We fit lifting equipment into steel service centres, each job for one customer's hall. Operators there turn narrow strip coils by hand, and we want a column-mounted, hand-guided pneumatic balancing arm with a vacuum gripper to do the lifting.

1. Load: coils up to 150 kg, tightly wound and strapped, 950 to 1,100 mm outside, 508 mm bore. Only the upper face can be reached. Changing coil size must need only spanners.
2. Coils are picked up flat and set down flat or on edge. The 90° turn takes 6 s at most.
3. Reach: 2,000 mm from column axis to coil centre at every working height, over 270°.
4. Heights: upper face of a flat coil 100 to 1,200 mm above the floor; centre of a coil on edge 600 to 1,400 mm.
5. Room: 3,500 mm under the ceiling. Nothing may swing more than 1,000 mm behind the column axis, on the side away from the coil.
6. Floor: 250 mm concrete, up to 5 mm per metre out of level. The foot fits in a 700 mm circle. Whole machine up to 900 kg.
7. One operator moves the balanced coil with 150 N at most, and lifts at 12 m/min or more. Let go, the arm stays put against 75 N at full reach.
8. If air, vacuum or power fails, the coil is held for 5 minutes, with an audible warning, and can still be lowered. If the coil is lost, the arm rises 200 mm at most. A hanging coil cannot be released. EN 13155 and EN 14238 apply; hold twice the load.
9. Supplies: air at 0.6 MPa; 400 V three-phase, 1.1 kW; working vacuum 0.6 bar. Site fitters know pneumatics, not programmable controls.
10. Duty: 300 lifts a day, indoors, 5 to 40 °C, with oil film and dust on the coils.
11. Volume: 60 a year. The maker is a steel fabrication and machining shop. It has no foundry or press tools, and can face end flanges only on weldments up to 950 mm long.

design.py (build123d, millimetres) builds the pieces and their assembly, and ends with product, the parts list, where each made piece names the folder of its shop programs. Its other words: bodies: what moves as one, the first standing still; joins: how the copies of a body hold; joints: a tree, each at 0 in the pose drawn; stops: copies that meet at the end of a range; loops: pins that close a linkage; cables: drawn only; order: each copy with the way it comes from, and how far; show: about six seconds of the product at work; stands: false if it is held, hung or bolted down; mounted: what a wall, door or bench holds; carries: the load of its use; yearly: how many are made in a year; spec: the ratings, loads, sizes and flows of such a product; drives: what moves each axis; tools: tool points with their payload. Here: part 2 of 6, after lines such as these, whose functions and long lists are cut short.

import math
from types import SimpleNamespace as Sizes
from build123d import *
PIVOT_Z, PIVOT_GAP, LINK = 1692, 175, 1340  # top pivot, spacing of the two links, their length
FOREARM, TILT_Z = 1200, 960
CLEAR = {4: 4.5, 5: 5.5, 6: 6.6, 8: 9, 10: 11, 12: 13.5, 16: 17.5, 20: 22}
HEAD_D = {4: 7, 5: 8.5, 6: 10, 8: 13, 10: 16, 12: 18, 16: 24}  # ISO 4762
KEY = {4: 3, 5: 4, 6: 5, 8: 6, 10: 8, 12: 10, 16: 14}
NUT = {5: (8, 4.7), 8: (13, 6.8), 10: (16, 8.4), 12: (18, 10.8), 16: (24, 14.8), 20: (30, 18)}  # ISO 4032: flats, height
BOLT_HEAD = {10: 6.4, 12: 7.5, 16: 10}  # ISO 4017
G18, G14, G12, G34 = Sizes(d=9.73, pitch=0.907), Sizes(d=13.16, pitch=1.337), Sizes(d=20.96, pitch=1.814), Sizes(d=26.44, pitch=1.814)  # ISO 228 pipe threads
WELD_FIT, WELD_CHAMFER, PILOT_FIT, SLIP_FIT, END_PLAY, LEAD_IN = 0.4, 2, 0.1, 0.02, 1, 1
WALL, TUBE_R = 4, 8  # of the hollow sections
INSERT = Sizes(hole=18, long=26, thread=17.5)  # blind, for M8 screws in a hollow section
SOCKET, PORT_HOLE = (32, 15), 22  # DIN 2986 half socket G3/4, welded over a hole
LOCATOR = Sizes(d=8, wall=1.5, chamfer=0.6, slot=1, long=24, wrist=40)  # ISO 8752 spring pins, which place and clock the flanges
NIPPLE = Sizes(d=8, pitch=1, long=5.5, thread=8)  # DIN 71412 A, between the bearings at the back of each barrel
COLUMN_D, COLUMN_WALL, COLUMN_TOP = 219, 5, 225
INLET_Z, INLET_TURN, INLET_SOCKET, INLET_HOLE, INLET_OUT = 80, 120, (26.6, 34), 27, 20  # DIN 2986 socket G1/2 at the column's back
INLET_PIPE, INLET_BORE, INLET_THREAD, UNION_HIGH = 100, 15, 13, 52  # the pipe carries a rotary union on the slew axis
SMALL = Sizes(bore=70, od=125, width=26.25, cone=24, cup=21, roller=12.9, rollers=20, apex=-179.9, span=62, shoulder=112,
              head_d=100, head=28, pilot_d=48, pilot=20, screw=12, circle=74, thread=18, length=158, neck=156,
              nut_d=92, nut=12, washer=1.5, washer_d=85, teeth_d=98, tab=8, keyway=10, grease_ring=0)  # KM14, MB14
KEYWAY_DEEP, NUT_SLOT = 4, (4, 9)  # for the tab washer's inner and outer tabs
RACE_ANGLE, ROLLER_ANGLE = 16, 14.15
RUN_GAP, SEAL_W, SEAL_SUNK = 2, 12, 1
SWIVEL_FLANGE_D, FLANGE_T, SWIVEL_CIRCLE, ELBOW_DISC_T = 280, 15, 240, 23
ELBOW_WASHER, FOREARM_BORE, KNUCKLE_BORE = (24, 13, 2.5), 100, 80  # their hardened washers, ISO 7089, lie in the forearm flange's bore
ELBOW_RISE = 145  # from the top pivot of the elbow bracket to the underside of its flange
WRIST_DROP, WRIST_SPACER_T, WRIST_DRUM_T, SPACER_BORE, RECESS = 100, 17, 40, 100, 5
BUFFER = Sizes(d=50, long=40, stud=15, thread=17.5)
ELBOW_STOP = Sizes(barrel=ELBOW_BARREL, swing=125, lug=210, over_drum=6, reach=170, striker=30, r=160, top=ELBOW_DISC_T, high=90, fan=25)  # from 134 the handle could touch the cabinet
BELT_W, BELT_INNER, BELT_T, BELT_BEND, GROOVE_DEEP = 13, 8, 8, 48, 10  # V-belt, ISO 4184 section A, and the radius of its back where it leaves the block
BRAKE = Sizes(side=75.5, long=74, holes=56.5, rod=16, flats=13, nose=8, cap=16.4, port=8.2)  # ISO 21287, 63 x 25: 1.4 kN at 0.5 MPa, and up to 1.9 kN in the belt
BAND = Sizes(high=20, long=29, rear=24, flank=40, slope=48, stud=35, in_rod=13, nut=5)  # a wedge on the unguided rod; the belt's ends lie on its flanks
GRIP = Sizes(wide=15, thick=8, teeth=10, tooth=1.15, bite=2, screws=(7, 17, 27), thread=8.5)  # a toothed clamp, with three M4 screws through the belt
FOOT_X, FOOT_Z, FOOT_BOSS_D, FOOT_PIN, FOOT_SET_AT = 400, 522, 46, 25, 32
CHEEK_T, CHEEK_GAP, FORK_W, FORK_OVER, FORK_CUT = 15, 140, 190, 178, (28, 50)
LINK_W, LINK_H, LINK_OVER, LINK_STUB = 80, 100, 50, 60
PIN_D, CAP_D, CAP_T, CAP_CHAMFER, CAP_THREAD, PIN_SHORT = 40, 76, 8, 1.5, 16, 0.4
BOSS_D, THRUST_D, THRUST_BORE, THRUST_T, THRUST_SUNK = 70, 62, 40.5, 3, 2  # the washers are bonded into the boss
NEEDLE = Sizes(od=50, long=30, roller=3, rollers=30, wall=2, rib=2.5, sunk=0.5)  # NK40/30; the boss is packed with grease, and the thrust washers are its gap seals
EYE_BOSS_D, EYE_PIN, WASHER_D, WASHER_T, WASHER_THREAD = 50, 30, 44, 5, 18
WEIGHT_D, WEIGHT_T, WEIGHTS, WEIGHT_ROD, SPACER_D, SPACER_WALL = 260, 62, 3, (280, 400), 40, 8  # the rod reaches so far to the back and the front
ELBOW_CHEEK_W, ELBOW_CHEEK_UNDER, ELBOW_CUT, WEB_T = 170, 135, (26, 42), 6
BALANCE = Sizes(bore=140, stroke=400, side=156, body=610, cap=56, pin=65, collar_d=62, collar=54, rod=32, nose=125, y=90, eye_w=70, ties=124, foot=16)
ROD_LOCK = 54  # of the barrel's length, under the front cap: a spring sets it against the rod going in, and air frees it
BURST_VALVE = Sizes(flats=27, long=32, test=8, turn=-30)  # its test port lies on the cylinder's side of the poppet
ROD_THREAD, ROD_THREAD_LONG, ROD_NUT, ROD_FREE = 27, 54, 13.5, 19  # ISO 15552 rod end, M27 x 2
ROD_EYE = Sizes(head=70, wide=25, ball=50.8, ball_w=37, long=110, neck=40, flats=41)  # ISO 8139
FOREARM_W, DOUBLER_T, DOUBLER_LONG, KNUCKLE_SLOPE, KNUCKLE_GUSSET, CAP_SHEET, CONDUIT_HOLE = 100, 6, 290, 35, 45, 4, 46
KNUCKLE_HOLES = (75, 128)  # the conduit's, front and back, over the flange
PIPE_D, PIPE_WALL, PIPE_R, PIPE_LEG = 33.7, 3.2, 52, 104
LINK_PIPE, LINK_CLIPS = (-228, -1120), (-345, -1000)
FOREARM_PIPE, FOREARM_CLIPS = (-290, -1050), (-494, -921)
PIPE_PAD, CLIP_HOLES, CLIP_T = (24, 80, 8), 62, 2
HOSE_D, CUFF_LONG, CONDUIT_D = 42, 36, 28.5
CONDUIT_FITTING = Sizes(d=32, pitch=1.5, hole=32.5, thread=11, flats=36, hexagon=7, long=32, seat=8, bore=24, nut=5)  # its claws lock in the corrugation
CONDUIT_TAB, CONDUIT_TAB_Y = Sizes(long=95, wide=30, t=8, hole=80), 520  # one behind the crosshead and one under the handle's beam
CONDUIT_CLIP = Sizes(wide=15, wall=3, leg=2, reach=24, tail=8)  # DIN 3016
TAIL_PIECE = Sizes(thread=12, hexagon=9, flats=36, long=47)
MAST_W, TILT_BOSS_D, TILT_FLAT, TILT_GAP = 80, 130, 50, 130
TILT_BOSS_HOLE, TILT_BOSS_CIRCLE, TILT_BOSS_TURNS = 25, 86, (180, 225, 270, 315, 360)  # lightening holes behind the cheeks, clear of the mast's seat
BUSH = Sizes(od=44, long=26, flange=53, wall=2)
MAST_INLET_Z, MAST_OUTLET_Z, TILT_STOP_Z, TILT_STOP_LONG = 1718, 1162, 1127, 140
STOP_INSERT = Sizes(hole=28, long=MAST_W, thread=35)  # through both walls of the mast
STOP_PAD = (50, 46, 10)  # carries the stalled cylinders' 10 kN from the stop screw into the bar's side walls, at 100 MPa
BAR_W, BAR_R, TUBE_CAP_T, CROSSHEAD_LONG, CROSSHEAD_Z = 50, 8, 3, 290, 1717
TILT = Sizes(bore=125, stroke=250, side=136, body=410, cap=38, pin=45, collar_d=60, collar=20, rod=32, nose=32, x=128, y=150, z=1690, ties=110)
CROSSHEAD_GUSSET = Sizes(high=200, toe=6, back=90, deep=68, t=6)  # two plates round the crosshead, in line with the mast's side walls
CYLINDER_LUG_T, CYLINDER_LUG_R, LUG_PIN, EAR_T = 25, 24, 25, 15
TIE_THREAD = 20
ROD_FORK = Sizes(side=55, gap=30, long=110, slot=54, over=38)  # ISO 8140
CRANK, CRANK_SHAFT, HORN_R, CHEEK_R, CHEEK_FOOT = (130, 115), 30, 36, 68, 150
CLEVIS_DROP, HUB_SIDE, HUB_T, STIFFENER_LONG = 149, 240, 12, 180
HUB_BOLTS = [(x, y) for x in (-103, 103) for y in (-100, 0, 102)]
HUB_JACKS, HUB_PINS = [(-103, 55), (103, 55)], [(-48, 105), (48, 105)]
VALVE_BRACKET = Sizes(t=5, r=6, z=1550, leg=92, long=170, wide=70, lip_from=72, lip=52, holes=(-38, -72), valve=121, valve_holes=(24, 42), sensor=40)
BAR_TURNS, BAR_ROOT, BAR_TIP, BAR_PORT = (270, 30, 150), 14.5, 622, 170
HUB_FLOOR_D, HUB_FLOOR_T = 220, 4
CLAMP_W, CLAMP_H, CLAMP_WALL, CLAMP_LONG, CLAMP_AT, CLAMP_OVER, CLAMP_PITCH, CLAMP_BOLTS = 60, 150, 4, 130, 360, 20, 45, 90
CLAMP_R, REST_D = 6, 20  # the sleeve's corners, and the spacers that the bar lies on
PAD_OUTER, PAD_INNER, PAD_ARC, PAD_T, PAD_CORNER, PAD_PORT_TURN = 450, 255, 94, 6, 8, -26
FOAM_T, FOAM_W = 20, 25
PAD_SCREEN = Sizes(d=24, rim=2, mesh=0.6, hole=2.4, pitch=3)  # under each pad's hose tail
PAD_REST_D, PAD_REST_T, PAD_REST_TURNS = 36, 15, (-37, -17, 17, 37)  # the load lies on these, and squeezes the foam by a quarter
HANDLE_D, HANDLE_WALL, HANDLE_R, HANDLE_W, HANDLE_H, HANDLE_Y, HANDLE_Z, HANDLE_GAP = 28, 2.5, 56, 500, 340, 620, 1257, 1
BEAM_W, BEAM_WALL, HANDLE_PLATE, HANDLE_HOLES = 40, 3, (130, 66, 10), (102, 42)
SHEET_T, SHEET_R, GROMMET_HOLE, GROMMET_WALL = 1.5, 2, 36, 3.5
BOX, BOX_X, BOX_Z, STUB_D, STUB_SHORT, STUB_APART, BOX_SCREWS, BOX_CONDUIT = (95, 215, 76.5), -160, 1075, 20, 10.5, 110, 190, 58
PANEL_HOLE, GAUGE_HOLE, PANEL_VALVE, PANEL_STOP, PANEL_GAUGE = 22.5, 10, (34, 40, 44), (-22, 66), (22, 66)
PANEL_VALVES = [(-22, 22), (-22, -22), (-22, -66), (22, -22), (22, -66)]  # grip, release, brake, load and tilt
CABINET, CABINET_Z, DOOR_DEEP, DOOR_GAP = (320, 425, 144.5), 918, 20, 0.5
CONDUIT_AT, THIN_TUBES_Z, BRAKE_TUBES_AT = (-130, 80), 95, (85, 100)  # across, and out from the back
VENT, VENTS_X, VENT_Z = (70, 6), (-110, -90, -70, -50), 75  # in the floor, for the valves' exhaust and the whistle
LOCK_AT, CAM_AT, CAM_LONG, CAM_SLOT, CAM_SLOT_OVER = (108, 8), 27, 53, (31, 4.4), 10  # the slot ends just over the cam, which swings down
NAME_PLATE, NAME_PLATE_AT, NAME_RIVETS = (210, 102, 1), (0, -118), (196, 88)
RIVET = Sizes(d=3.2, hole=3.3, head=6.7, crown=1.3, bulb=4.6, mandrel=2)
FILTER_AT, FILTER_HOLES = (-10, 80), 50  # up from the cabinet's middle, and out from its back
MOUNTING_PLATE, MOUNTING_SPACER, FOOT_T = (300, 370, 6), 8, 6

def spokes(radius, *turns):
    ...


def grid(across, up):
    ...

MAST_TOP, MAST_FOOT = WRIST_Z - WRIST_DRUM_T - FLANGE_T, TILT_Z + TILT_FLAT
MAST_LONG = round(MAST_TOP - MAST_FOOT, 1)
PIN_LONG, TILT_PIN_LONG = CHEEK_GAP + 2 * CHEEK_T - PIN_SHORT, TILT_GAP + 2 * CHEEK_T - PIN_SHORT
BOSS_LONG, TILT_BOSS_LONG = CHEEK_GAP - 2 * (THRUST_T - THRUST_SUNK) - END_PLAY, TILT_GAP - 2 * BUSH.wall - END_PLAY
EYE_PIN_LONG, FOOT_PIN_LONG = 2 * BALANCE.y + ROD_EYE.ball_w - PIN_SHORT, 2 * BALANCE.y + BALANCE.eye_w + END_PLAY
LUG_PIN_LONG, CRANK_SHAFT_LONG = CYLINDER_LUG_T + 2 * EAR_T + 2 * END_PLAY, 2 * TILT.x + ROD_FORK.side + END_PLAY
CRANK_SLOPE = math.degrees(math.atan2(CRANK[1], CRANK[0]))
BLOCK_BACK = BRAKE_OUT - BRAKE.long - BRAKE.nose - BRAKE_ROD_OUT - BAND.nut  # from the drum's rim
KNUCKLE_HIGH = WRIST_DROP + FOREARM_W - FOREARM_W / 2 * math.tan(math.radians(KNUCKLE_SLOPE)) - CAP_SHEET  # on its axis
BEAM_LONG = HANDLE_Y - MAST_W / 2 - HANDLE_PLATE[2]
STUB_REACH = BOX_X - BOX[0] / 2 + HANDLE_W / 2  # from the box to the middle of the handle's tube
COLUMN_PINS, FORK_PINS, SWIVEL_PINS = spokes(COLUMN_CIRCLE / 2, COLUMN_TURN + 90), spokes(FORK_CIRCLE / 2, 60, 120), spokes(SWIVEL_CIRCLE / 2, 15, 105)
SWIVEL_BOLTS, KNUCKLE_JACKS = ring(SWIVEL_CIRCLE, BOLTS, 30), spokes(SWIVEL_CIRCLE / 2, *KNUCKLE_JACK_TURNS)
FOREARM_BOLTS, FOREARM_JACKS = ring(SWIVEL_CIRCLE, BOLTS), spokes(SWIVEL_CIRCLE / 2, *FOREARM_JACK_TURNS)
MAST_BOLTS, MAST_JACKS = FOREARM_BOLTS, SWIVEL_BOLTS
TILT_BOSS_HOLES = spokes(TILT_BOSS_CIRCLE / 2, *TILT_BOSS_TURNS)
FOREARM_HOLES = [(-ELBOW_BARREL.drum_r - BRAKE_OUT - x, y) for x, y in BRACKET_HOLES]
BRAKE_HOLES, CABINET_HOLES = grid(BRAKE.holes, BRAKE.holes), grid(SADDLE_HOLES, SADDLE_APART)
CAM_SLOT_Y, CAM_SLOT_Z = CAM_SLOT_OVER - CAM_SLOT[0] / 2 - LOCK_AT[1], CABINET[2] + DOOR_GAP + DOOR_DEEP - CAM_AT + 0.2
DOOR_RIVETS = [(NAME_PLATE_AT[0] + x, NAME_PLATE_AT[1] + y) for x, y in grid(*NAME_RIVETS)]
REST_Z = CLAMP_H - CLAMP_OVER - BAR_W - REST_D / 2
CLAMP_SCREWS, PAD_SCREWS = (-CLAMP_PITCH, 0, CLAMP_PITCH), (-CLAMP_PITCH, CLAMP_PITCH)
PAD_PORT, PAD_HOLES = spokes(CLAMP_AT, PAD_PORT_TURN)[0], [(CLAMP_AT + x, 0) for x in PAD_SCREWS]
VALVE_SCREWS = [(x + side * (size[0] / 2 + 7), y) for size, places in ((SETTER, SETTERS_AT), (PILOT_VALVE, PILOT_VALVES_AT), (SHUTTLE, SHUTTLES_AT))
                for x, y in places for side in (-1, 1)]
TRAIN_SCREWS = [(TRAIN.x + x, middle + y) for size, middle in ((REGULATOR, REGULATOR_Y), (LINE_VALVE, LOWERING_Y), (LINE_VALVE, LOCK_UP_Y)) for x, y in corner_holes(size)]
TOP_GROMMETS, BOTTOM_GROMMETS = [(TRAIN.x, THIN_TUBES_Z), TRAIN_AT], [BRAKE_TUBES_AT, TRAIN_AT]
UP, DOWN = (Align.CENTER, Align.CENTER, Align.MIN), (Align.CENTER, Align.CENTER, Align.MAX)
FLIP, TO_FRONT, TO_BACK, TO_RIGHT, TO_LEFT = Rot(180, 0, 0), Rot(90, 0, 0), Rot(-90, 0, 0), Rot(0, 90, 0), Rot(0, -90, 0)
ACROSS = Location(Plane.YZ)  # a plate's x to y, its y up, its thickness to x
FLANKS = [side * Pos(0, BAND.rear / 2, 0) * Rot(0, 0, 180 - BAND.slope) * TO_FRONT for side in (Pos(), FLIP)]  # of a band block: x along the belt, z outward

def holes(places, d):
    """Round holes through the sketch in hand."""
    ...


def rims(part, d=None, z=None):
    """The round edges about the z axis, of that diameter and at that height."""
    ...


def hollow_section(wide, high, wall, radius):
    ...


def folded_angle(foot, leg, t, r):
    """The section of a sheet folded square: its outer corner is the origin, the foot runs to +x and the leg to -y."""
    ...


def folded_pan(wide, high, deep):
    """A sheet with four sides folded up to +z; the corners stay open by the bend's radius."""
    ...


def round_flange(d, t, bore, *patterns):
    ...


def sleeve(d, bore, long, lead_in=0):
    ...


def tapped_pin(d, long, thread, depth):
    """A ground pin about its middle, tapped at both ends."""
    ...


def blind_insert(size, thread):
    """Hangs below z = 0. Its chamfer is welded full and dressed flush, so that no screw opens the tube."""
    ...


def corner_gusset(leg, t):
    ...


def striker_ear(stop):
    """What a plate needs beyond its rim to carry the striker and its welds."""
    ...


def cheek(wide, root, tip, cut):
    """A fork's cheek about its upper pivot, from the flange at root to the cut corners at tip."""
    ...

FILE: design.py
def make_counterweight():
    return sleeve(WEIGHT_D, CLEAR[20], WEIGHT_T, LEAD_IN)


def make_pivot_pin():
    return tapped_pin(PIN_D - SLIP_FIT, PIN_LONG, 12, CAP_THREAD)


def make_pivot_cap():
    with BuildPart() as cap:
        add(sleeve(CAP_D, CLEAR[12], CAP_T))
        chamfer(rims(cap, CAP_D, CAP_T), CAP_CHAMFER)
    return cap.part


def make_thrust_washer():
    return sleeve(THRUST_D, THRUST_BORE, THRUST_T)


def make_foot_pin():
    return tapped_pin(FOOT_PIN - SLIP_FIT, FOOT_PIN_LONG, 10, WASHER_THREAD)


def make_eye_pin():
    return tapped_pin(EYE_PIN - SLIP_FIT, EYE_PIN_LONG, 10, WASHER_THREAD)


def make_end_washer():
    return sleeve(WASHER_D, CLEAR[10], WASHER_T)


def make_elbow_cheek():
    return cheek(ELBOW_CHEEK_W, ELBOW_RISE, -PIVOT_GAP - ELBOW_CHEEK_UNDER, ELBOW_CUT)


def make_elbow_web():
    with BuildPart() as web:
        Box(CHEEK_GAP, ELBOW_RISE + PIVOT_GAP + LINK_H / 2, WEB_T, align=(Align.CENTER, Align.MAX, Align.MIN))
    return web.part


def make_elbow_flange():
    with BuildPart() as flange:
        add(round_flange(SWIVEL_FLANGE_D, FLANGE_T, 0, (SWIVEL_BOLTS, CLEAR[12]), (SWIVEL_PINS, LOCATOR.d)))
        with Locations((0, 0, FLANGE_T)):
            Cylinder(SMALL.neck / 2, RECESS, align=DOWN, mode=Mode.SUBTRACT)  # centres the barrel and keeps its grease in
    return flange.part


def link_pipe_path():
    """From the mouth that points down, near the head, to the one that points up, near the elbow."""
    near, far = LINK_PIPE
    with BuildLine() as path:
        FilletPolyline((near, 0, -PIPE_LEG), (near, 0, 0), (far, 0, 0), (far, 0, PIPE_LEG), radius=PIPE_R)
    return path.line


def make_link_pipe():
    with BuildPart() as pipe:
        with BuildSketch(Plane((LINK_PIPE[0], 0, -PIPE_LEG))):
            Circle(PIPE_D / 2)
            Circle(PIPE_D / 2 - PIPE_WALL, mode=Mode.SUBTRACT)
        sweep(path=Wire(link_pipe_path().edges()))
    return pipe.part


def make_pipe_pad():
    with BuildPart() as pad:
        with BuildSketch():
            RectangleRounded(*PIPE_PAD[:2], 3)
            holes([(0, -CLIP_HOLES / 2), (0, CLIP_HOLES / 2)], 6)
        extrude(amount=PIPE_PAD[2])
    return pad.part


# ================================================================ forearm
def make_forearm_flange():
    with BuildPart() as flange:
        with BuildSketch():
            Circle(SWIVEL_FLANGE_D / 2)
            add(striker_ear(ELBOW_STOP))
            for places, d in (([(0, 0)], FOREARM_BORE), (FOREARM_BOLTS, 12), (FOREARM_JACKS, 10), (SWIVEL_PINS, LOCATOR.d)):
                holes(places, d)
        extrude(amount=FLANGE_T)
    return flange.part


def make_knuckle_flange():
    return round_flange(SWIVEL_FLANGE_D, FLANGE_T, KNUCKLE_BORE, (SWIVEL_BOLTS, 12), (KNUCKLE_JACKS, 10), (SWIVEL_PINS, LOCATOR.d))


def make_forearm_tube():
    with BuildPart() as tube:
        extrude(Plane.YZ.offset(FOREARM_W / 2) * hollow_section(FOREARM_W, FOREARM_W, WALL, TUBE_R), -FOREARM)
        with Locations(*FOREARM_HOLES):
            Cylinder(INSERT.hole / 2, FOREARM_W, align=DOWN, mode=Mode.SUBTRACT)
    return tube.part


def make_thread_insert():
    return blind_insert(INSERT, 8)


def make_forearm_doubler():
    with BuildPart() as plate:
        Box(DOUBLER_LONG, FOREARM_W - TUBE_R, DOUBLER_T, align=(Align.MAX, Align.MIN, Align.MIN))
    return plate.part


def make_forearm_cap():
    with BuildPart() as cap:
        with BuildSketch():
            RectangleRounded(FOREARM_W - WALL, FOREARM_W - WALL, TUBE_R - WALL / 2)
            holes([(0, 0)], CONDUIT_HOLE)
        extrude(amount=CAP_SHEET)
    return cap.part


def make_knuckle_tube():
    with BuildPart() as tube:
        extrude(hollow_section(FOREARM_W, FOREARM_W, WALL, TUBE_R), WRIST_DROP + FOREARM_W)
        split(bisect_by=Plane(Pos(0, 0, KNUCKLE_HIGH) * Rot(0, -KNUCKLE_SLOPE, 0)), keep=Keep.BOTTOM)
        with Locations(Pos(0, 0, KNUCKLE_HOLES[0]) * TO_LEFT, Pos(0, 0, KNUCKLE_HOLES[1]) * TO_RIGHT):
            Cylinder(CONDUIT_HOLE / 2, FOREARM_W, align=UP, mode=Mode.SUBTRACT)
    return tube.part


def make_knuckle_cap():
    with BuildPart() as cap:
        with BuildSketch():
            RectangleRounded(round((FOREARM_W - WALL) / math.cos(math.radians(KNUCKLE_SLOPE))), FOREARM_W - WALL, TUBE_R)
        extrude(amount=CAP_SHEET)
    return cap.part


def make_knuckle_gusset():
    return corner_gusset(KNUCKLE_GUSSET, DOUBLER_T)


def make_forearm_pipe():
    return sleeve(PIPE_D, PIPE_D - 2 * PIPE_WALL, FOREARM_PIPE[0] - FOREARM_PIPE[1])


# ================================================================ mast
def make_mast_flange():
    return round_flange(SWIVEL_FLANGE_D, FLANGE_T, 0, (MAST_BOLTS, CLEAR[12]), (MAST_JACKS, 10), (SWIVEL_PINS, LOCATOR.d))


def make_mast_tube():
    """Welded shut at both ends, it is the vacuum reservoir."""
    with BuildPart() as tube:
        extrude(hollow_section(MAST_W, MAST_W, WALL, TUBE_R), MAST_LONG)
        for z, side, d in ((MAST_INLET_Z, TO_FRONT, PORT_HOLE), (MAST_OUTLET_Z, TO_BACK, PORT_HOLE), *[(TILT_STOP_Z, wall, STOP_INSERT.hole) for wall in (TO_FRONT, TO_BACK)],
                           *[(VALVE_BRACKET.z + z, TO_RIGHT, INSERT.hole) for z in VALVE_BRACKET.holes]):
            with Locations(Pos(0, 0, z - MAST_FOOT) * side):
                Cylinder(d / 2, MAST_W, align=UP, mode=Mode.SUBTRACT)
    return tube.part


def make_stop_insert():
    return blind_insert(STOP_INSERT, 16)


def make_conduit_tab():
    """Stands out to +x from its weld."""
    tab = CONDUIT_TAB
    with BuildPart() as plate:
        with BuildSketch() as outline:
            Rectangle(tab.long, tab.wide, align=(Align.MIN, Align.CENTER))
            fillet(outline.vertices().group_by(Axis.X)[-1], 8)
            holes([(tab.hole, 0)], 6)
        extrude(amount=tab.t)
    return plate.part


def make_tilt_boss():
    with BuildPart() as boss:
        add(sleeve(TILT_BOSS_D, BUSH.od, TILT_BOSS_LONG, BUSH.wall))
        with Locations((0, TILT_FLAT, 0)):
            Box(TILT_BOSS_D, TILT_BOSS_D, TILT_BOSS_LONG, align=(Align.CENTER, Align.MIN, Align.MIN), mode=Mode.SUBTRACT)  # the mast's seat
        with Locations(*TILT_BOSS_HOLES):
            Hole(TILT_BOSS_HOLE / 2)
    return boss.part


def square_bar(start, end, *ports):
    with BuildPart() as tube:
        extrude(Plane.YZ.offset(start) * hollow_section(BAR_W, BAR_W, WALL, BAR_R), end - start)
        for side in ports:
            with Locations(Pos(BAR_PORT, 0, 0) * side):
                Cylinder(PORT_HOLE / 2, BAR_W, align=UP, mode=Mode.SUBTRACT)
    return tube.part


def make_crosshead():
    return square_bar(-CROSSHEAD_LONG / 2, CROSSHEAD_LONG / 2)


def make_crosshead_gusset():
    """Its toes stand on the mast, x = 0. The pair brings the tilt cylinders' 1.6 kN m into the mast at 30 MPa in the welds."""
    g = CROSSHEAD_GUSSET
    side = [(0, g.high / 2), (g.toe, g.high / 2), (g.deep, g.back / 2)]
    with BuildPart() as gusset:
        with BuildSketch():
            Polygon(*[(x, -y) for x, y in side], *side[::-1], align=None)
            RectangleRounded(2 * BAR_W, BAR_W + WELD_FIT, BAR_R, mode=Mode.SUBTRACT)
        extrude(amount=g.t)
    return gusset.part


def make_tube_cap():
    with BuildPart() as cap:
        with BuildSketch():
            RectangleRounded(BAR_W - 3, BAR_W - 3, BAR_R - 1.5)
        extrude(amount=TUBE_CAP_T)
    return cap.part


def make_cylinder_lug():
    """About its pin; its foot stands on the back of the crosshead."""
    foot, middle = MAST_W / 2 + BAR_W - TILT.y, CROSSHEAD_Z - TILT.z
    with BuildPart() as lug:
        with BuildSketch():
            Circle(CYLINDER_LUG_R)
            Polygon((foot, middle - BAR_W / 2 + 4), (0, -CYLINDER_LUG_R), (CYLINDER_LUG_R, 0), (CYLINDER_LUG_R, middle), (0, middle + BAR_W / 2 - 4),
                    (foot, middle + BAR_W / 2 - 4), align=None)
            holes([(0, 0)], LUG_PIN)
        extrude(amount=CYLINDER_LUG_T)
        with Locations(Pos(0, 0, CYLINDER_LUG_T / 2) * TO_RIGHT):
            Cylinder(8 / 2, 2 * CYLINDER_LUG_R, align=UP, mode=Mode.SUBTRACT)  # set screw
    return lug.part


def make_lug_pin():
    return tapped_pin(LUG_PIN - SLIP_FIT, LUG_PIN_LONG, 10, WASHER_THREAD)


def make_tilt_pin():
    return tapped_pin(PIN_D - SLIP_FIT, TILT_PIN_LONG, 12, CAP_THREAD)


def make_crank_shaft():
    return tapped_pin(CRANK_SHAFT - SLIP_FIT, CRANK_SHAFT_LONG, 10, WASHER_THREAD)


def make_valve_bracket():
    """A shelf with a leg folded down for the mast and a lip folded up for the tilt valve."""
    v = VALVE_BRACKET
    lip_face = -v.wide / 2 - v.r - v.t
    with BuildPart() as bracket:
        extrude(Plane.XZ * folded_angle(v.long, v.leg, v.t, v.r), v.wide / 2, both=True)
        extrude(Plane((v.long, lip_face, -v.t), (0, 1, 0), (-1, 0, 0)) * folded_angle(v.wide / 2, v.lip + v.t, v.t, v.r), v.long - v.lip_from)
        with Locations(*[Pos(0, 0, z) * TO_RIGHT for z in v.holes], (v.sensor, 0, 0)):
            Cylinder(CLEAR[8] / 2, 2 * v.t, mode=Mode.SUBTRACT)
        with Locations(*[Pos(v.valve, lip_face, z) * TO_BACK for z in v.valve_holes]):
            Cylinder(CLEAR[5] / 2, 2 * v.t, mode=Mode.SUBTRACT)
    return bracket.part


# ================================================================ gripper
def make_tilt_cheek():
    """About the tilt pin, with a horn toward the back for the crank shaft."""
    crown = CRANK_SLOPE + math.degrees(math.acos((CHEEK_R - HORN_R) / math.hypot(*CRANK)))
    front, crest = spokes(CHEEK_R, 180, crown)
    horn_top, horn_tip, horn_under = [(CRANK[0] + x, CRANK[1] + y) for x, y in spokes(HORN_R, crown, CRANK_SLOPE, -20)]
    with BuildPart() as plate:
        with BuildSketch():
            with BuildLine():
                Polyline(front, (-CHEEK_FOOT / 2, -CLEVIS_DROP), (CHEEK_FOOT / 2, -CLEVIS_DROP), horn_under)
                ThreePointArc(horn_under, horn_tip, horn_top)
                Line(horn_top, crest)
                RadiusArc(crest, front, -CHEEK_R)
            make_face()
            holes([(0, 0)], PIN_D)
            holes([CRANK], CRANK_SHAFT)
        extrude(amount=CHEEK_T)
        with Locations(Pos(*CRANK, CHEEK_T / 2) * Rot(0, 0, CRANK_SLOPE) * TO_RIGHT):
            Cylinder(8 / 2, 2 * HORN_R, align=UP, mode=Mode.SUBTRACT)  # set screw
    return plate.part


def hub_flange(*patterns):
    with BuildPart() as plate:
        with BuildSketch():
            RectangleRounded(HUB_SIDE, HUB_SIDE, 6)
            for places, hole in patterns:
                holes(places, hole)
        extrude(amount=HUB_T)
    return plate.part


def make_clevis_plate():
    return hub_flange((HUB_BOLTS, CLEAR[12]), (HUB_JACKS, 10), (HUB_PINS, LOCATOR.d))


def make_clevis_stiffener():
    return square_bar(-STIFFENER_LONG / 2, STIFFENER_LONG / 2)


def make_hub_plate():
    return hub_flange((HUB_BOLTS, 12), (HUB_PINS, LOCATOR.d))


def make_hub_floor():
    return round_flange(HUB_FLOOR_D, HUB_FLOOR_T, 0)


def make_bar():
    """The three bars and the room between their roots are the vacuum manifold."""
    return square_bar(BAR_ROOT, BAR_TIP, TO_BACK)


def make_feed_bar():
    return square_bar(BAR_ROOT, BAR_TIP, TO_BACK, TO_FRONT)


def make_stop_pad():
    with BuildPart() as pad:
        with BuildSketch():
            RectangleRounded(*STOP_PAD[:2], 4)
        extrude(amount=STOP_PAD[2])
    return pad.part


def make_clamp_sleeve():
    """Along x, standing on z = 0. The bar lies on the spacers of two cross bolts, and three screws press it down."""
    with BuildPart() as clamp:
        extrude(Plane.YZ * Pos(0, CLAMP_H / 2) * hollow_section(CLAMP_W, CLAMP_H, CLAMP_WALL, CLAMP_R), CLAMP_LONG / 2, both=True)
        with Locations(*[(x, 0, CLAMP_H) for x in CLAMP_SCREWS]):
            Cylinder(CLEAR[10] / 2, CLAMP_WALL, align=DOWN, mode=Mode.SUBTRACT)
        with Locations(*[(x, 0, 0) for x in PAD_SCREWS]):
            Cylinder(CLEAR[6] / 2, CLAMP_WALL, align=UP, mode=Mode.SUBTRACT)
        with Locations(*[Pos(side * CLAMP_BOLTS / 2, 0, REST_Z) * TO_FRONT for side in (-1, 1)]):
            Hole(CLEAR[10] / 2)
    return clamp.part


def pad_outline(inset):
    """An arc of the pad ring about the gripper's axis, centred on +x."""
    with BuildSketch() as outline:
        Circle(PAD_OUTER - inset)
        Circle(PAD_INNER + inset, mode=Mode.SUBTRACT)
        apex = inset / math.sin(math.radians(PAD_ARC / 2))
        Polygon((apex, 0), *[(apex + x, y) for x, y in spokes(2 * PAD_OUTER, -PAD_ARC / 2, 0, PAD_ARC / 2)], align=None, mode=Mode.INTERSECT)
        fillet(outline.vertices(), PAD_CORNER)
    return outline.sketch


def make_pad_plate():
    with BuildPart() as plate:
        extrude(pad_outline(0), PAD_T)
        with Locations(*PAD_HOLES):
            Hole(6 / 2)
        with Locations(PAD_PORT):
            Hole(PORT_HOLE / 2)
    return plate.part


def make_pad_seal():
    with BuildPart() as seal:
        extrude(pad_outline(0), FOAM_T)
        extrude(pad_outline(FOAM_W), FOAM_T, mode=Mode.SUBTRACT)  # the vacuum chamber
    return seal.part


def make_pad_rest():
    return round_flange(PAD_REST_D, PAD_REST_T, 0)


# ================================================================ handle
def handle_plate(hole):
    with BuildPart() as plate:
        with BuildSketch():
            RectangleRounded(*HANDLE_PLATE[:2], 4)
            holes(grid(*HANDLE_HOLES), hole)
        extrude(amount=HANDLE_PLATE[2])
    return plate.part


def make_handle_front_plate():
    return handle_plate(CLEAR[8])


def make_handle_back_plate():
    return handle_plate(8)


def make_handle_beam():
    with BuildPart() as beam:
        extrude(hollow_section(BEAM_W, BEAM_W, BEAM_WALL, 2 * BEAM_WALL), BEAM_LONG)
        with Locations(Pos(0, 0, BEAM_LONG) * TO_RIGHT):
            Hole(HANDLE_D / 2)  # the handle lies in this notch
    return beam.part


def make_handle_loop():
    """Hangs from the origin; its two ends meet there, on the beam."""
    with BuildPart() as loop:
        with BuildLine() as path:
            FilletPolyline((HANDLE_GAP / 2, 0, 0), (HANDLE_W / 2, 0, 0), (HANDLE_W / 2, 0, -HANDLE_H), (-HANDLE_W / 2, 0, -HANDLE_H),
                           (-HANDLE_W / 2, 0, 0), (-HANDLE_GAP / 2, 0, 0), radius=HANDLE_R)
        with BuildSketch(Plane.YZ.offset(HANDLE_GAP / 2)):
            Circle(HANDLE_D / 2)
            Circle(HANDLE_D / 2 - HANDLE_WALL, mode=Mode.SUBTRACT)
        sweep(path=Wire(path.edges()))
    return loop.part


def make_box_stub():
    with BuildPart() as stub:
        add(sleeve(STUB_D, STUB_D - 2 * HANDLE_WALL, STUB_REACH - STUB_SHORT))
        with Locations(Pos(0, 0, STUB_REACH) * TO_FRONT):
            Cylinder(HANDLE_D / 2, HANDLE_D, mode=Mode.SUBTRACT)  # coped to the handle
    return stub.part


def make_control_box():
    with BuildPart() as box:
        add(folded_pan(*BOX))
        for places, d in (([*PANEL_VALVES, PANEL_STOP], PANEL_HOLE), ([PANEL_GAUGE], GAUGE_HOLE), ([(0, -BOX_SCREWS / 2), (0, BOX_SCREWS / 2)], CLEAR[5])):
            with Locations(*places):
                Hole(d / 2)
        with Locations(Pos(BOX[0] / 2, BOX_CONDUIT, BOX[2] / 2) * TO_RIGHT):
            Cylinder(CONDUIT_FITTING.hole / 2, 2 * SHEET_T, mode=Mode.SUBTRACT)
    return box.part


def make_box_lid():
    with BuildPart() as lid:
        with BuildSketch():
            RectangleRounded(*BOX[:2], SHEET_R + SHEET_T)
            holes([(0, -BOX_SCREWS / 2), (0, BOX_SCREWS / 2)], CLEAR[5])
        extrude(amount=SHEET_T)
    return lid.part

# ================================================================ cabinet
def make_cabinet():
    wide, high, deep = CABINET
    with BuildPart() as cabinet:
        add(folded_pan(*CABINET))
        with Locations(*CABINET_HOLES):
            Hole(CLEAR[8] / 2)
        with Locations(*[Pos(x, side * high / 2, z) * TO_BACK for side, places in ((1, TOP_GROMMETS), (-1, BOTTOM_GROMMETS)) for x, z in places]):
            Cylinder(GROMMET_HOLE / 2, 2 * SHEET_T, mode=Mode.SUBTRACT)
        with Locations(Pos(CONDUIT_AT[0], high / 2, CONDUIT_AT[1]) * TO_BACK):
            Cylinder(CONDUIT_FITTING.hole / 2, 2 * SHEET_T, mode=Mode.SUBTRACT)
        with Locations(*[Pos(wide / 2, FILTER_AT[0] + side * FILTER_HOLES / 2, FILTER_AT[1]) * TO_RIGHT for side in (-1, 1)]):
            Cylinder(CLEAR[5] / 2, 2 * SHEET_T, mode=Mode.SUBTRACT)
        with BuildSketch(Plane.XZ.offset(high / 2)):
            with Locations(*[(x, VENT_Z) for x in VENTS_X]):
                SlotOverall(*VENT, rotation=90)
        extrude(amount=-SHEET_T, mode=Mode.SUBTRACT)
        with Locations((wide / 2, CAM_SLOT_Y, CAM_SLOT_Z)):
            Box(2 * SHEET_T, *CAM_SLOT, align=DOWN, mode=Mode.SUBTRACT)  # takes the lock's cam
    return cabinet.part


def make_cabinet_door():
    with BuildPart() as door:
        add(folded_pan(*CABINET[:2], DOOR_DEEP))
        with Locations(LOCK_AT):
            Hole(PANEL_HOLE / 2)
        with Locations(*DOOR_RIVETS):
            Hole(RIVET.hole / 2)
    return door.part


def make_name_plate():
    with BuildPart() as plate:
        with BuildSketch():
            RectangleRounded(*NAME_PLATE[:2], 4)
            holes(grid(*NAME_RIVETS), RIVET.hole)
        extrude(amount=NAME_PLATE[2])
    return plate.part


def make_mounting_plate():
    with BuildPart() as plate:
        with BuildSketch():
            RectangleRounded(*MOUNTING_PLATE[:2], 6)
            holes(CABINET_HOLES, CLEAR[8])
            holes(VALVE_SCREWS + TRAIN_SCREWS, 5)
        extrude(amount=MOUNTING_PLATE[2])
    return plate.part


# ================================================================ bought: fasteners
def hexagon(flats, start, high):
    with BuildPart() as prism:
        with BuildSketch(Plane.XY.offset(start)):
            RegularPolygon(flats / 2, 6, major_radius=False)
        extrude(amount=high)
    return prism.part


def make_cap_screw(d, long):
    with BuildPart() as screw:
        Cylinder(HEAD_D[d] / 2, d, align=UP)
        chamfer(rims(screw, z=d), d / 12)
        Cylinder(d / 2, long, align=DOWN)
        add(hexagon(KEY[d], 0.45 * d, d), mode=Mode.SUBTRACT)
    return screw.part


def make_bolt(d, long):
    with BuildPart() as bolt:
        add(hexagon(NUT[d][0], 0, BOLT_HEAD[d]))
        Cylinder(d / 2, long, align=DOWN)
    return bolt.part


def make_nut(d, flats=None, high=None):
    with BuildPart() as nut:
        add(hexagon(flats or NUT[d][0], 0, high or NUT[d][1]))
        Hole(d / 2)
    return nut.part


def make_rod(d, long):
    with BuildPart() as rod:
        Cylinder(d / 2, long, align=DOWN)
    return rod.part


def make_set_screw(d, long):
    with BuildPart() as screw:
        Cylinder(d / 2, long, align=DOWN)
        chamfer(rims(screw, z=-long), 0.6)
        add(hexagon(d / 2, -0.39 * long, long), mode=Mode.SUBTRACT)
    return screw.part


def make_spring_pin(long):
    """About its middle."""
    with BuildPart() as pin:
        Cylinder(LOCATOR.d / 2, long)
        chamfer(rims(pin), LOCATOR.chamfer)
        Hole(LOCATOR.d / 2 - LOCATOR.wall)
        with Locations((0, LOCATOR.d / 2, 0)):
            Box(LOCATOR.slot, LOCATOR.d, long, mode=Mode.SUBTRACT)
    return pin.part


def make_blind_rivet(grip):
    """As set, with the stump of its mandrel."""
    with BuildPart() as rivet:
        Cylinder(RIVET.head / 2, RIVET.crown, align=UP)
        fillet(rims(rivet, z=RIVET.crown), 0.8 * RIVET.crown)
        Cylinder(RIVET.d / 2, grip, align=DOWN)
        with Locations((0, 0, -grip)):
            Cone(RIVET.d / 2, RIVET.bulb / 2, RIVET.d, align=DOWN)
        Cylinder(RIVET.mandrel / 2, RIVET.crown, align=UP, mode=Mode.SUBTRACT)
    return rivet.part


def make_standoff():
    with BuildPart() as standoff:
        add(hexagon(8, 0, BOX[2] - SHEET_T))
        with Locations(Pos(0, 0, BOX[2] - SHEET_T), FLIP):
            Cylinder(5 / 2, 14, align=DOWN, mode=Mode.SUBTRACT)
    return standoff.part


# ================================================================ bought: bearings and seals
def make_bearing_cup(s):
    slope = math.tan(math.radians(RACE_ANGLE))
    with BuildPart() as cup:
        Cylinder(s.od / 2, s.cup, align=UP)
        chamfer(rims(cup, z=0), 1.5)
        Cone(0.04 - s.apex * slope, 0.04 + (s.cup - s.apex) * slope, s.cup, align=UP, mode=Mode.SUBTRACT)
    return cup.part


def make_bearing_cone(s):
    """The inner ring with its rollers."""
    taper, lean = math.radians(RACE_ANGLE - ROLLER_ANGLE), math.radians(ROLLER_ANGLE)
    low, high, long = s.width - 0.87 * s.cone, s.width - 0.19 * s.cone, 0.66 * s.cone
    small, large = [(z - s.apex) * math.tan(lean - taper) + 0.3 for z in (low, high)]
    middle = ((low + high) / 2 + 0.12 * s.roller - s.apex) / math.cos(lean)
    with BuildPart() as cone:
        with BuildSketch(Plane.XZ):
            Polygon((s.bore / 2, s.width - s.cone), (small + 1.5, s.width - s.cone), (small + 1.5, low), (small, low), (large, high), (large + 0.35 * s.roller, high),
                    (large + 0.35 * s.roller, s.width), (s.bore / 2 + 2, s.width), (s.bore / 2, s.width - 2), align=None)
        revolve(axis=Axis.Z)
        with Locations(*[Rot(0, 0, 360 * k / s.rollers) * Pos(0, 0, s.apex) * Rot(0, ROLLER_ANGLE, 0) * Pos(0, 0, middle) for k in range(s.rollers)]):
            Cone((middle - long / 2) * math.tan(taper), (middle + long / 2) * math.tan(taper), long)
    return cone.part


def make_shaft_seal(s):
    """Air side on z = 0; the lip sits on the spindle's head."""
    r, out = s.head_d / 2, s.od / 2
    with BuildPart() as seal:
        with BuildSketch(Plane.XZ):
            Polygon((r + 2.5, 0), (out - 1, 0), (out, 1), (out, SEAL_W), (out - 3, SEAL_W), (out - 3, 3.5), (r + 4, 3.5), (r + 4, SEAL_W - 1), (r + 2.5, SEAL_W - 1),
                    (r, SEAL_W - 3.5), (r + 2.5, 3.5), align=None)
        revolve(axis=Axis.Z)
    return seal.part


def make_shaft_nut(s):
    with BuildPart() as nut:
        add(sleeve(s.nut_d, s.bore, s.nut))
        chamfer(rims(nut, s.nut_d), 2)
        with PolarLocations(s.nut_d / 2, 4):
            Box(2 * NUT_SLOT[0], NUT_SLOT[1], s.nut, align=UP, mode=Mode.SUBTRACT)  # for the hook spanner and the washer's tab
    return nut.part


def make_tab_washer(s):
    """Lies on the nut, z = 0. Its inner tab stands in the keyway, and one outer tab is bent down into a slot of the nut."""
    wide = NUT_SLOT[1] - 1
    with BuildPart() as washer:
        with BuildSketch():
            Circle(s.washer_d / 2)
            with PolarLocations(s.teeth_d / 2, 16, 360 / 17, 360 * 16 / 17):
                Rectangle(s.teeth_d - s.washer_d, wide, align=(Align.MAX, Align.CENTER))
            Circle(s.bore / 2 + 0.1, mode=Mode.SUBTRACT)
            with Locations((s.bore / 2 - KEYWAY_DEEP + 0.5, 0)):
                Rectangle(KEYWAY_DEEP, s.tab, align=(Align.MIN, Align.CENTER))
        extrude(amount=s.washer)
        with Locations((s.washer_d / 2 - 1, 0, 0)):
            Box(s.nut_d / 2 - s.washer_d / 2, wide, s.washer, align=(Align.MIN, Align.CENTER, Align.MIN))
        with Locations((s.nut_d / 2 - 1, 0, s.washer)):
            Box(s.washer, wide, s.nut / 2, align=(Align.MAX, Align.CENTER, Align.MAX))
    return washer.part


def make_grease_nipple():
    with BuildPart() as nipple:
        Cylinder(NIPPLE.d / 2, NIPPLE.long, align=DOWN)
        add(hexagon(9, 0, 3))
        with BuildSketch(Plane.XZ):
            Polygon((0, 3), (3, 3), (2.45, 4.4), (2.45, 5.8), (3.25, 6.8), (3.25, 7.9), (1.6, 10.5), (0, 10.5), align=None)
        revolve(axis=Axis.Z)
        Cylinder(1.25, NIPPLE.long, align=DOWN, mode=Mode.SUBTRACT)
    return nipple.part


def make_stop_buffer():
    with BuildPart() as buffer:
        Cylinder(BUFFER.d / 2, BUFFER.long, align=UP)
        fillet(rims(buffer, z=BUFFER.long), 4)
        Cylinder(10 / 2, BUFFER.stud, align=DOWN)
    return buffer.part


def make_needle_cup():
    with BuildPart() as cup:
        Cylinder(NEEDLE.od / 2, NEEDLE.long)
        fillet(rims(cup), 0.4 * NEEDLE.wall)
        Hole(PIN_D / 2 + 0.2 * NEEDLE.roller)
        Cylinder(NEEDLE.od / 2 - NEEDLE.wall, NEEDLE.long - 2 * NEEDLE.rib, mode=Mode.SUBTRACT)
    return cup.part


def make_needle_cage():
    middle, room = (PIN_D + NEEDLE.roller) / 2, NEEDLE.long - 2 * NEEDLE.rib
    with BuildPart() as cage:
        Cylinder(middle + 0.25 * NEEDLE.roller, room - 0.2)
        Cylinder(middle - 0.2 * NEEDLE.roller, room, mode=Mode.SUBTRACT)
        with PolarLocations(middle, NEEDLE.rollers):
            Cylinder(NEEDLE.roller / 2 - 0.01, room - 0.4 * NEEDLE.roller - 0.6)
    return cage.part


def make_flanged_bush():
    with BuildPart() as bush:
        Cylinder(BUSH.flange / 2, BUSH.wall, align=UP)
        Cylinder(BUSH.od / 2, BUSH.long - BUSH.wall, align=DOWN)
        Hole((PIN_D + 0.04) / 2)
    return bush.part


def make_brake_belt(drum_r):
    """Cut to length and punched. It runs round the drum at the origin, and both ends lie on the block at +x; it is bent one way only."""
    block = Pos(drum_r + BLOCK_BACK, 0, 0)
    flank = block * FLANKS[0]
    tail, shoulder, centre = [(flank * Pos(x, 0, z)).position for x, z in ((0, BELT_T), (BAND.flank, BELT_T), (BAND.flank, BELT_T - BELT_BEND))]
    turn = math.degrees(math.atan2(centre.Y, centre.X) + math.acos((drum_r - BELT_BEND) / centre.length))
    on_drum, on_bend = Vector(spokes(drum_r, turn)[0]), centre + Vector(spokes(BELT_BEND, turn)[0])
    with BuildPart() as belt:
        with BuildLine() as path:
            Line(tail, shoulder)
            RadiusArc(shoulder, on_bend, -BELT_BEND)
            Line(on_bend, on_drum)
            mirror(about=Plane.XZ)
            ThreePointArc(on_drum, (-drum_r, 0), (on_drum.X, -on_drum.Y))
        with BuildSketch(Plane(flank * ACROSS)):
            Polygon((-BELT_INNER / 2, 0), (BELT_INNER / 2, 0), (BELT_W / 2, BELT_T), (-BELT_W / 2, BELT_T), align=None)
        sweep(path=Wire(path.edges()))
        with Locations(*[block * side * Pos(x, 0, BELT_T / 2) for side in FLANKS for x in GRIP.screws]):
            Cylinder(4 / 2, 2 * BELT_T, mode=Mode.SUBTRACT)
    return belt.part


# ================================================================ bought: cylinders; the origin is the rear pin, the rod runs along z
def cylinder_inside(c, lock=0):
    """The bore, the rod's way and both ports, which face -x."""
    with Locations((0, 0, c.pin + c.cap)):
        Cylinder(c.bore / 2, c.body - 2 * c.cap - lock, align=UP, mode=Mode.SUBTRACT)
        Cylinder(c.rod / 2 + 0.05, c.body + c.collar, align=UP, mode=Mode.SUBTRACT)
    with Locations(*cylinder_ports(c)):
        Cylinder(G12.d / 2, 14, align=DOWN, mode=Mode.SUBTRACT)


def cylinder_ports(c):
    return [Pos(-c.side / 2, 0, z) * TO_LEFT for z in (c.pin + c.cap / 2, c.pin + c.body - c.cap / 2)]


def lock_port():
    c = BALANCE
    return Pos(-(c.side - 3) / 2, 0, c.pin + c.body - c.cap - ROD_LOCK / 2) * TO_LEFT


def make_balance_cylinder():
    c = BALANCE
    lobe = c.ties / 2
    with BuildPart() as body:
        for z, high, side in ((c.pin, c.cap, c.side), (c.pin + c.cap, c.body - 2 * c.cap, c.side - 3), (c.pin + c.body - c.cap, c.cap, c.side)):
            with BuildSketch(Plane.XY.offset(z)):
                RectangleRounded(side, side, 14)
                with PolarLocations(side / 2, 4):
                    with Locations((0, -lobe + 20), (0, lobe - 20)):
                        Rectangle(10, 8, mode=Mode.SUBTRACT)  # sensor grooves beside the corner lobes
            extrude(amount=high)
        with Locations((0, 0, c.pin + c.body)):
            Cone(c.collar_d / 2 + 3, c.collar_d / 2 - 2, c.collar, align=UP)
            with GridLocations(c.ties, c.ties, 2, 2):
                Cylinder(9, 10, align=DOWN, mode=Mode.SUBTRACT)  # the cap's screws
        with Locations(*[(x, y, c.pin) for x, y in grid(c.ties, c.ties)]):
            Cylinder(12 / 2, TIE_THREAD, align=UP, mode=Mode.SUBTRACT)
        cylinder_inside(c, ROD_LOCK)
        with Locations(lock_port()):
            Cylinder(G18.d / 2, 7.5, align=DOWN, mode=Mode.SUBTRACT)
    return body.part


def make_balance_foot():
    c = BALANCE
    with BuildPart() as foot:
        with BuildSketch(Plane.XY.offset(c.pin)):
            RectangleRounded(c.side, c.side, 14)
            holes(grid(c.ties, c.ties), CLEAR[12])
        extrude(amount=-c.foot)
        with BuildSketch(Plane.XZ):
            Circle(28)
            Polygon((-28, 0), (28, 0), (38, c.pin - c.foot), (-38, c.pin - c.foot), align=None)
            holes([(0, 0)], FOOT_PIN + 0.1)
        extrude(amount=c.eye_w / 2, both=True)
    return foot.part


def make_piston_rod(c, lock=0):
    """Drawn right in."""
    shoulder = c.pin + c.body + c.nose
    with BuildPart() as rod:
        with Locations((0, 0, c.pin + c.cap + 0.1)):
            Cylinder(c.bore / 2 - 0.05, c.body - 2 * c.cap - lock - c.stroke - 0.2, align=UP)
            Cylinder(c.rod / 2, shoulder - c.pin - c.cap - 0.1, align=UP)
        with Locations((0, 0, shoulder)):
            Cylinder(ROD_THREAD / 2, ROD_THREAD_LONG, align=UP)
            with Locations((ROD_THREAD / 2 + 5, 0), (-ROD_THREAD / 2 - 5, 0)):
                Box(10, c.rod, 10, align=DOWN, mode=Mode.SUBTRACT)  # spanner flats
    return rod.part


def make_rod_eye():
    e = ROD_EYE
    with BuildPart() as eye:
        with Locations(TO_FRONT):
            Cylinder(e.head / 2, e.wide)
        fillet(eye.edges().filter_by(GeomType.CIRCLE), 3)
        with Locations((0, 0, -e.long)):
            Cylinder(e.neck / 2, e.long - 30, align=UP)
            add(hexagon(e.flats, 0, 15))
            Cylinder(ROD_THREAD / 2, 51, align=UP, mode=Mode.SUBTRACT)
        Sphere(e.ball / 2 + 0.03, mode=Mode.SUBTRACT)
    return eye.part


def make_rod_eye_ball():
    with BuildPart() as ball:
        Sphere(ROD_EYE.ball / 2)
        Box(ROD_EYE.ball, ROD_EYE.ball_w, ROD_EYE.ball, mode=Mode.INTERSECT)
        with Locations(TO_FRONT):
            Hole(EYE_PIN / 2)
    return ball.part


def make_tilt_barrel():
    c = TILT
    with BuildPart() as tube:
        with Locations((0, 0, c.pin + c.cap)):
            add(sleeve(c.bore + 8, c.bore, c.body - 2 * c.cap))
    return tube.part


def make_tie_rod():
    with BuildPart() as rod:
        Cylinder(12 / 2, TILT.body - 2 * TILT.cap + 2 * TIE_THREAD, align=UP)
    return rod.part


def make_tilt_rear_cap():
    """With its clevis mount."""
    c = TILT
    with BuildPart() as cap:
        with BuildSketch(Plane.XY.offset(c.pin - 14)):
            RectangleRounded(c.side, c.side, 12)
        extrude(amount=c.cap + 14)
        with BuildSketch(Plane.XZ):
            Circle(23)
            Polygon((-23, 0), (23, 0), (30, c.pin - 14), (-30, c.pin - 14), align=None)
            holes([(0, 0)], LUG_PIN + 0.1)
        extrude(amount=(CYLINDER_LUG_T + END_PLAY) / 2 + EAR_T, both=True)
        with Locations((0, 0, c.pin - 14)):
            Box(c.side, CYLINDER_LUG_T + END_PLAY, c.side, align=DOWN, mode=Mode.SUBTRACT)
        with Locations(cylinder_ports(c)[0]):
            Cylinder(G12.d / 2, 14, align=DOWN, mode=Mode.SUBTRACT)
        with Locations(*[(x, y, c.pin + c.cap) for x, y in grid(c.ties, c.ties)]):
            Cylinder(12 / 2, TIE_THREAD, align=DOWN, mode=Mode.SUBTRACT)
    return cap.part


def make_tilt_front_cap():
    c = TILT
    with BuildPart() as cap:
        with BuildSketch(Plane.XY.offset(c.pin + c.body)):
            RectangleRounded(c.side, c.side, 12)
        extrude(amount=-c.cap)
        with Locations((0, 0, c.pin + c.body)):
            Cylinder(c.collar_d / 2, c.collar, align=UP)
            with GridLocations(c.ties, c.ties, 2, 2):
                add(hexagon(18, 0, 11))  # tie-rod nuts
        with Locations(*[(x, y, c.pin + c.body - c.cap) for x, y in grid(c.ties, c.ties)]):
            Cylinder(12 / 2, TIE_THREAD, align=UP, mode=Mode.SUBTRACT)
        cylinder_inside(c)
    return cap.part


def make_rod_fork():
    """About its pin; the shank points to -z."""
    f = ROD_FORK
    with BuildPart() as fork:
        with BuildSketch(Plane.XZ) as side:
            with Locations((0, f.over)):
                Rectangle(f.side, f.long + f.over - 30, align=(Align.CENTER, Align.MAX))
            chamfer(side.vertices().group_by(Axis.Y)[-1], 14)
            holes([(0, 0)], CRANK_SHAFT + 0.1)
        extrude(amount=f.side / 2, both=True)
        with Locations((0, 0, -f.slot)):
            Box(f.side, f.gap, f.long, align=UP, mode=Mode.SUBTRACT)
        with Locations((0, 0, -f.long)):
            Cylinder(48 / 2, 30, align=UP)
            Cylinder(ROD_THREAD / 2, f.long - f.slot, align=UP, mode=Mode.SUBTRACT)
    return fork.part


def brake_ports():
    return [Pos(0, -BRAKE.side / 2, z) * TO_FRONT for z in (BRAKE.port, BRAKE.long - BRAKE.port)]


def make_brake_cylinder():
    """Rear face on z = 0."""
    b, barrel_long = BRAKE, BRAKE.long - 2 * BRAKE.cap
    with BuildPart() as body:
        for z, side, high in ((0, b.side, b.cap), (b.cap, b.side - 0.6, barrel_long), (b.long - b.cap, b.side, b.cap)):
            with BuildSketch(Plane.XY.offset(z)):
                RectangleRounded(side, side, b.side / 10)
            extrude(amount=high)
        with BuildSketch(Plane.XY.offset(b.cap)):
            for depth, size in ((1, (3, 5.2)), (3.4, (2.2, 6.4))):
                with PolarLocations(b.side / 2 - depth, 3, 0, 270):
                    Rectangle(*size)  # sensor grooves
        extrude(amount=barrel_long, mode=Mode.SUBTRACT)
        with Locations(*BRAKE_HOLES):
            Hole(6.8 / 2)
            with Locations(Pos(0, 0, b.long), FLIP):
                Cylinder(8 / 2, 16, align=DOWN, mode=Mode.SUBTRACT)
        with Locations(*brake_ports()):
            Cylinder(G18.d / 2, 7.5, align=DOWN, mode=Mode.SUBTRACT)
        Cylinder(6, 2, align=UP, mode=Mode.SUBTRACT)
        with Locations((0, 0, b.long)):
            Cylinder(b.rod / 2 + 0.1, b.long - b.cap, align=DOWN, mode=Mode.SUBTRACT)
            Cylinder(b.rod / 2 + 2, 1, align=DOWN, mode=Mode.SUBTRACT)
    return body.part


def make_brake_rod():
    b, top = BRAKE, BRAKE.long + BRAKE.nose
    with BuildPart() as rod:
        with Locations((0, 0, top)):
            Cylinder(b.rod / 2, top - b.cap - 0.5, align=DOWN)
            chamfer(rims(rod, z=top), 0.5)
            Cylinder(10 / 2, 16, align=DOWN, mode=Mode.SUBTRACT)
            with PolarLocations(b.flats / 2 + 5, 2):
                Box(10, b.rod, b.nose - 1, align=DOWN, mode=Mode.SUBTRACT)  # spanner flats
    return rod.part


# ================================================================ bought: fittings and valves
def make_air_elbow(thread, tube):
    """Screws into z = 0; the tube leaves toward +x, 2 x its diameter up."""
    with BuildPart() as elbow:
        Cylinder(thread.d / 2, 0.55 * thread.d, align=DOWN)
        add(hexagon(round(thread.d + 2), 0, 0.7 * tube))
        Cylinder(0.85 * tube, 2.9 * tube, align=UP)
        with Locations(Pos(0, 0, 2 * tube) * TO_RIGHT):
            Cylinder(0.8 * tube, 2.2 * tube, align=UP)
            Cylinder(tube / 2, 2.2 * tube, align=UP, mode=Mode.SUBTRACT)
        with Locations((0, 0, 2 * tube)):
            Cylinder(0.35 * tube, 4 * tube, align=DOWN, mode=Mode.SUBTRACT)
    return elbow.part


def make_tilt_check_valve():
    """An elbow with a check valve, its pilot piston and a throttle screw on top."""
    with BuildPart() as valve:
        add(make_air_elbow(G12, 12))
        with Locations((0, 0, 30)):
            Cylinder(12, 16, align=UP)
            Cylinder(3, 24, align=UP)
    return valve.part


def test_port():
    return Rot(0, 0, BURST_VALVE.turn) * Pos(BURST_VALVE.flats / 2 + 8, 0, BURST_VALVE.test) * TO_RIGHT


def make_burst_valve():
    with BuildPart() as valve:
        Cylinder(G12.d / 2, 0.55 * G12.d, align=DOWN)
        add(hexagon(BURST_VALVE.flats, 0, BURST_VALVE.long))
        with Locations(test_port()):
            Cylinder(4.5, 8, align=DOWN)
        with Locations((0, 0, BURST_VALVE.long)):
            Cylinder(G12.d / 2, 14, align=DOWN, mode=Mode.SUBTRACT)
        Hole(5)
    return valve.part


def make_silencer(thread):
    with BuildPart() as silencer:
        Cylinder(thread.d / 2, 0.55 * thread.d, align=DOWN)
        add(hexagon(round(thread.d + 2), 0, 0.3 * thread.d))
        Cone(0.5 * thread.d, 0.3 * thread.d, 1.2 * thread.d, align=UP)
    return silencer.part


def make_air_inlet():
    with BuildPart() as inlet:
        Cylinder(G12.d / 2, 14, align=DOWN)
        add(hexagon(24, 0, 8))
        Cylinder(7, 34, align=UP)
        Hole(4.5)
    return inlet.part


def union_port():
    return Pos(COLUMN_D / 2 + INLET_OUT - INLET_SOCKET[1] - INLET_PIPE + 2 * INLET_THREAD, 0, 0) * TO_RIGHT


def make_air_union():
    """On the slew axis, with its port toward +x. The collet on top turns with the hose"""
    with BuildPart() as union:
        with Locations(union_port()):
            add(hexagon(30, -38, 38))
        Cylinder(14, UNION_HIGH - 20, align=UP)
        Cylinder(11.5, UNION_HIGH, align=UP)
        with Locations(union_port()):
            Cylinder(G12.d / 2, INLET_THREAD + 2, align=DOWN, mode=Mode.SUBTRACT)
            Cylinder(6, 26, align=DOWN, mode=Mode.SUBTRACT)
        with Locations((0, 0, UNION_HIGH)):
            Cylinder(16 / 2, 22, align=DOWN, mode=Mode.SUBTRACT)
            Cylinder(6, UNION_HIGH, align=DOWN, mode=Mode.SUBTRACT)
    return union.part


def make_hose_tail():
    t = TAIL_PIECE
    with BuildPart() as tail:
        Cylinder(G34.d / 2, t.thread, align=DOWN)
        add(hexagon(t.flats, 0, t.hexagon))
        Cylinder(PIPE_D / 2, t.long, align=UP)
        chamfer(rims(tail, z=t.long), 2)
        Hole(20 / 2)
    return tail.part


def make_hose_cuff():
    """The end of a hose, pushed over the mouth at z = 0."""
    with BuildPart() as cuff:
        Cylinder(HOSE_D / 2, CUFF_LONG, align=DOWN)
        Hole(PIPE_D / 2)
    return cuff.part


def make_hose_clip():
    with BuildPart() as clip:
        with Locations((0, 0, 4 - CUFF_LONG)):
            Cylinder(HOSE_D / 2 + 1, 12, align=UP)
            with Locations(Pos(HOSE_D / 2 + 4, 0, 6) * TO_FRONT):
                Cylinder(4.5, 22)  # the worm
        Hole(HOSE_D / 2)
    return clip.part


def make_saddle_clip():
    """Its ears lie on z = 0; the pipe runs along x."""
    with BuildPart() as clip:
        with BuildSketch(Plane.YZ):
            Rectangle(PIPE_PAD[1], CLIP_T, align=(Align.CENTER, Align.MIN))
            with BuildLine():
                out = PIPE_D / 2 + CLIP_T
                Polyline((-out, PIPE_D / 2), (-out, 0), (out, 0), (out, PIPE_D / 2))
                ThreePointArc((out, PIPE_D / 2), (0, PIPE_D + CLIP_T), (-out, PIPE_D / 2))
            make_face()
            Rectangle(PIPE_D, PIPE_D / 2, align=(Align.CENTER, Align.MIN), mode=Mode.SUBTRACT)
            holes([(0, PIPE_D / 2)], PIPE_D)
        extrude(amount=10, both=True)
        with Locations((0, -CLIP_HOLES / 2), (0, CLIP_HOLES / 2)):
            Hole(CLEAR[6] / 2)
    return clip.part


def make_conduit_fitting():
    """Screws through a wall under z = 0; the conduit is pushed in from +z, down to its seat."""
    f = CONDUIT_FITTING
    with BuildPart() as fitting:
        Cylinder(f.flats / 2 - 0.5, f.long, align=UP)
        chamfer(rims(fitting, z=f.long), 1.5)
        add(hexagon(f.flats, 0, f.hexagon))
        Cylinder(f.d / 2, f.thread, align=DOWN)
        Hole(f.bore / 2)
        with Locations((0, 0, f.seat)):
            Cylinder(CONDUIT_D / 2, f.long, align=UP, mode=Mode.SUBTRACT)
    return fitting.part


def clip_eye(reach=CONDUIT_CLIP.reach):
    """From the clip's screw; z runs along the conduit."""
    return Pos(reach, 0, CONDUIT_D / 2 + CONDUIT_CLIP.wall) * TO_BACK


def make_conduit_clip():
    """Its legs lie on z = 0."""
    c, eye = CONDUIT_CLIP, clip_eye().position
    with BuildPart() as clip:
        with BuildSketch(Plane.XZ):
            with Locations((eye.X, eye.Z)):
                Circle(eye.Z)
            with Locations((-c.tail, 0)):
                Rectangle(c.tail + c.reach, c.leg, align=(Align.MIN, Align.MIN))
            holes([(eye.X, eye.Z)], CONDUIT_D)
        extrude(amount=c.wide / 2, both=True)
        Hole(CLEAR[6] / 2)
    return clip.part


def make_conduit_saddle():
    """Its ears lie on z = 0."""
    eye = clip_eye(0).position
    with BuildPart() as clip:
        with BuildSketch(Plane.XZ):
            with Locations((0, eye.Z)):
                Circle(eye.Z)
            Rectangle(PIPE_PAD[1], CLIP_T, align=(Align.CENTER, Align.MIN))
            holes([(0, eye.Z)], CONDUIT_D)
        extrude(amount=CONDUIT_CLIP.wide / 2, both=True)
        with Locations((-CLIP_HOLES / 2, 0), (CLIP_HOLES / 2, 0)):
            Hole(CLEAR[6] / 2)
    return clip.part


def make_conduit_grip():
    """A grommet with a rib that lies in the conduit's corrugation; the rib is drawn to the conduit's outside"""
    with BuildPart() as grip:
        add(make_grommet(CONDUIT_HOLE, WALL))
        with Locations((0, 0, -WALL)):
            add(sleeve(CONDUIT_HOLE, CONDUIT_D, WALL))
    return grip.part


def make_pad_screen():
    s = PAD_SCREEN
    with BuildPart() as screen:
        with BuildSketch():
            Circle(s.d / 2)
            with GridLocations(s.pitch, s.pitch, 5, 5):
                Rectangle(s.hole, s.hole, mode=Mode.SUBTRACT)
        extrude(amount=s.mesh)
        add(sleeve(s.d, s.d - 2 * s.rim, SOCKET[1] - TAIL_PIECE.thread))
    return screen.part


def make_grommet(hole, wall):
    """Sits in a round hole, in a wall that lies under z = 0."""
    with BuildPart() as grommet:
        for z, high, d, mode in ((-wall, wall, hole, Mode.ADD), (0, 3, hole + 4, Mode.ADD), (-wall - 3, 3, hole + 2.4, Mode.ADD),
                                 (-wall - 3, wall + 6, hole - 2 * GROMMET_WALL, Mode.SUBTRACT)):
            with BuildSketch(Plane.XY.offset(z)):
                Circle(d / 2)
            extrude(amount=high, mode=mode)
        chamfer(grommet.edges().group_by(Axis.Z)[0] + grommet.edges().group_by(Axis.Z)[-1], 1.5)
    return grommet.part


def make_vacuum_valve():
    """Screws into the mast's socket at z = 0 and ends in a hose spigot."""
    with BuildPart() as valve:
        Cylinder(G34.d / 2, TAIL_PIECE.thread, align=DOWN)
        add(hexagon(36, 0, 10))
        with Locations((0, 0, 10)):
            Box(48, 56, 56, align=UP)
        with Locations(Pos(0, 0, 38) * TO_FRONT):
            Cylinder(20, 112)  # a pilot at each end of the spool
        Cylinder(PIPE_D / 2, 106, align=UP)
        Hole(20 / 2)
    return valve.part


def make_vacuum_sensor():
    with BuildPart() as sensor:
        Cylinder(26, 92, align=UP)
        chamfer(rims(sensor), 2)
        Cylinder(8 / 2, 18, align=UP, mode=Mode.SUBTRACT)
    return sensor.part


def make_tilt_valve():
    """Its mounting face lies on y = 0, its underside on z = 0."""
    with BuildPart() as valve:
        Box(96, 46, 62, align=(Align.CENTER, Align.MIN, Align.MIN))
        chamfer(valve.edges().filter_by(Axis.X), 4)
        with Locations(*[Pos(0, 0, z - 8) * TO_BACK for z in VALVE_BRACKET.valve_holes]):
            Cylinder(5 / 2, 10, align=UP, mode=Mode.SUBTRACT)
    return valve.part


def valve_ports(size, count=3):
    """In a row on top."""
    return [Pos((k - (count - 1) / 2) * size[0] / count, 0, size[2] + 8) for k in range(count)]


def plate_valve(size, ports):
    """A small valve's block on a foot with two screw holes, and its push-in ports."""
    wide, high, deep = size
    with BuildPart() as valve:
        with BuildSketch():
            SlotCenterToCenter(wide + 14, 14)
            holes([(-wide / 2 - 7, 0), (wide / 2 + 7, 0)], CLEAR[5])
        extrude(amount=FOOT_T)
        with BuildSketch():
            RectangleRounded(wide, high, 3)
        extrude(amount=deep)
        with Locations(*ports):
            Cylinder((ports[1].position.X - ports[0].position.X) / 2 - 1, 8, align=DOWN)
    return valve.part
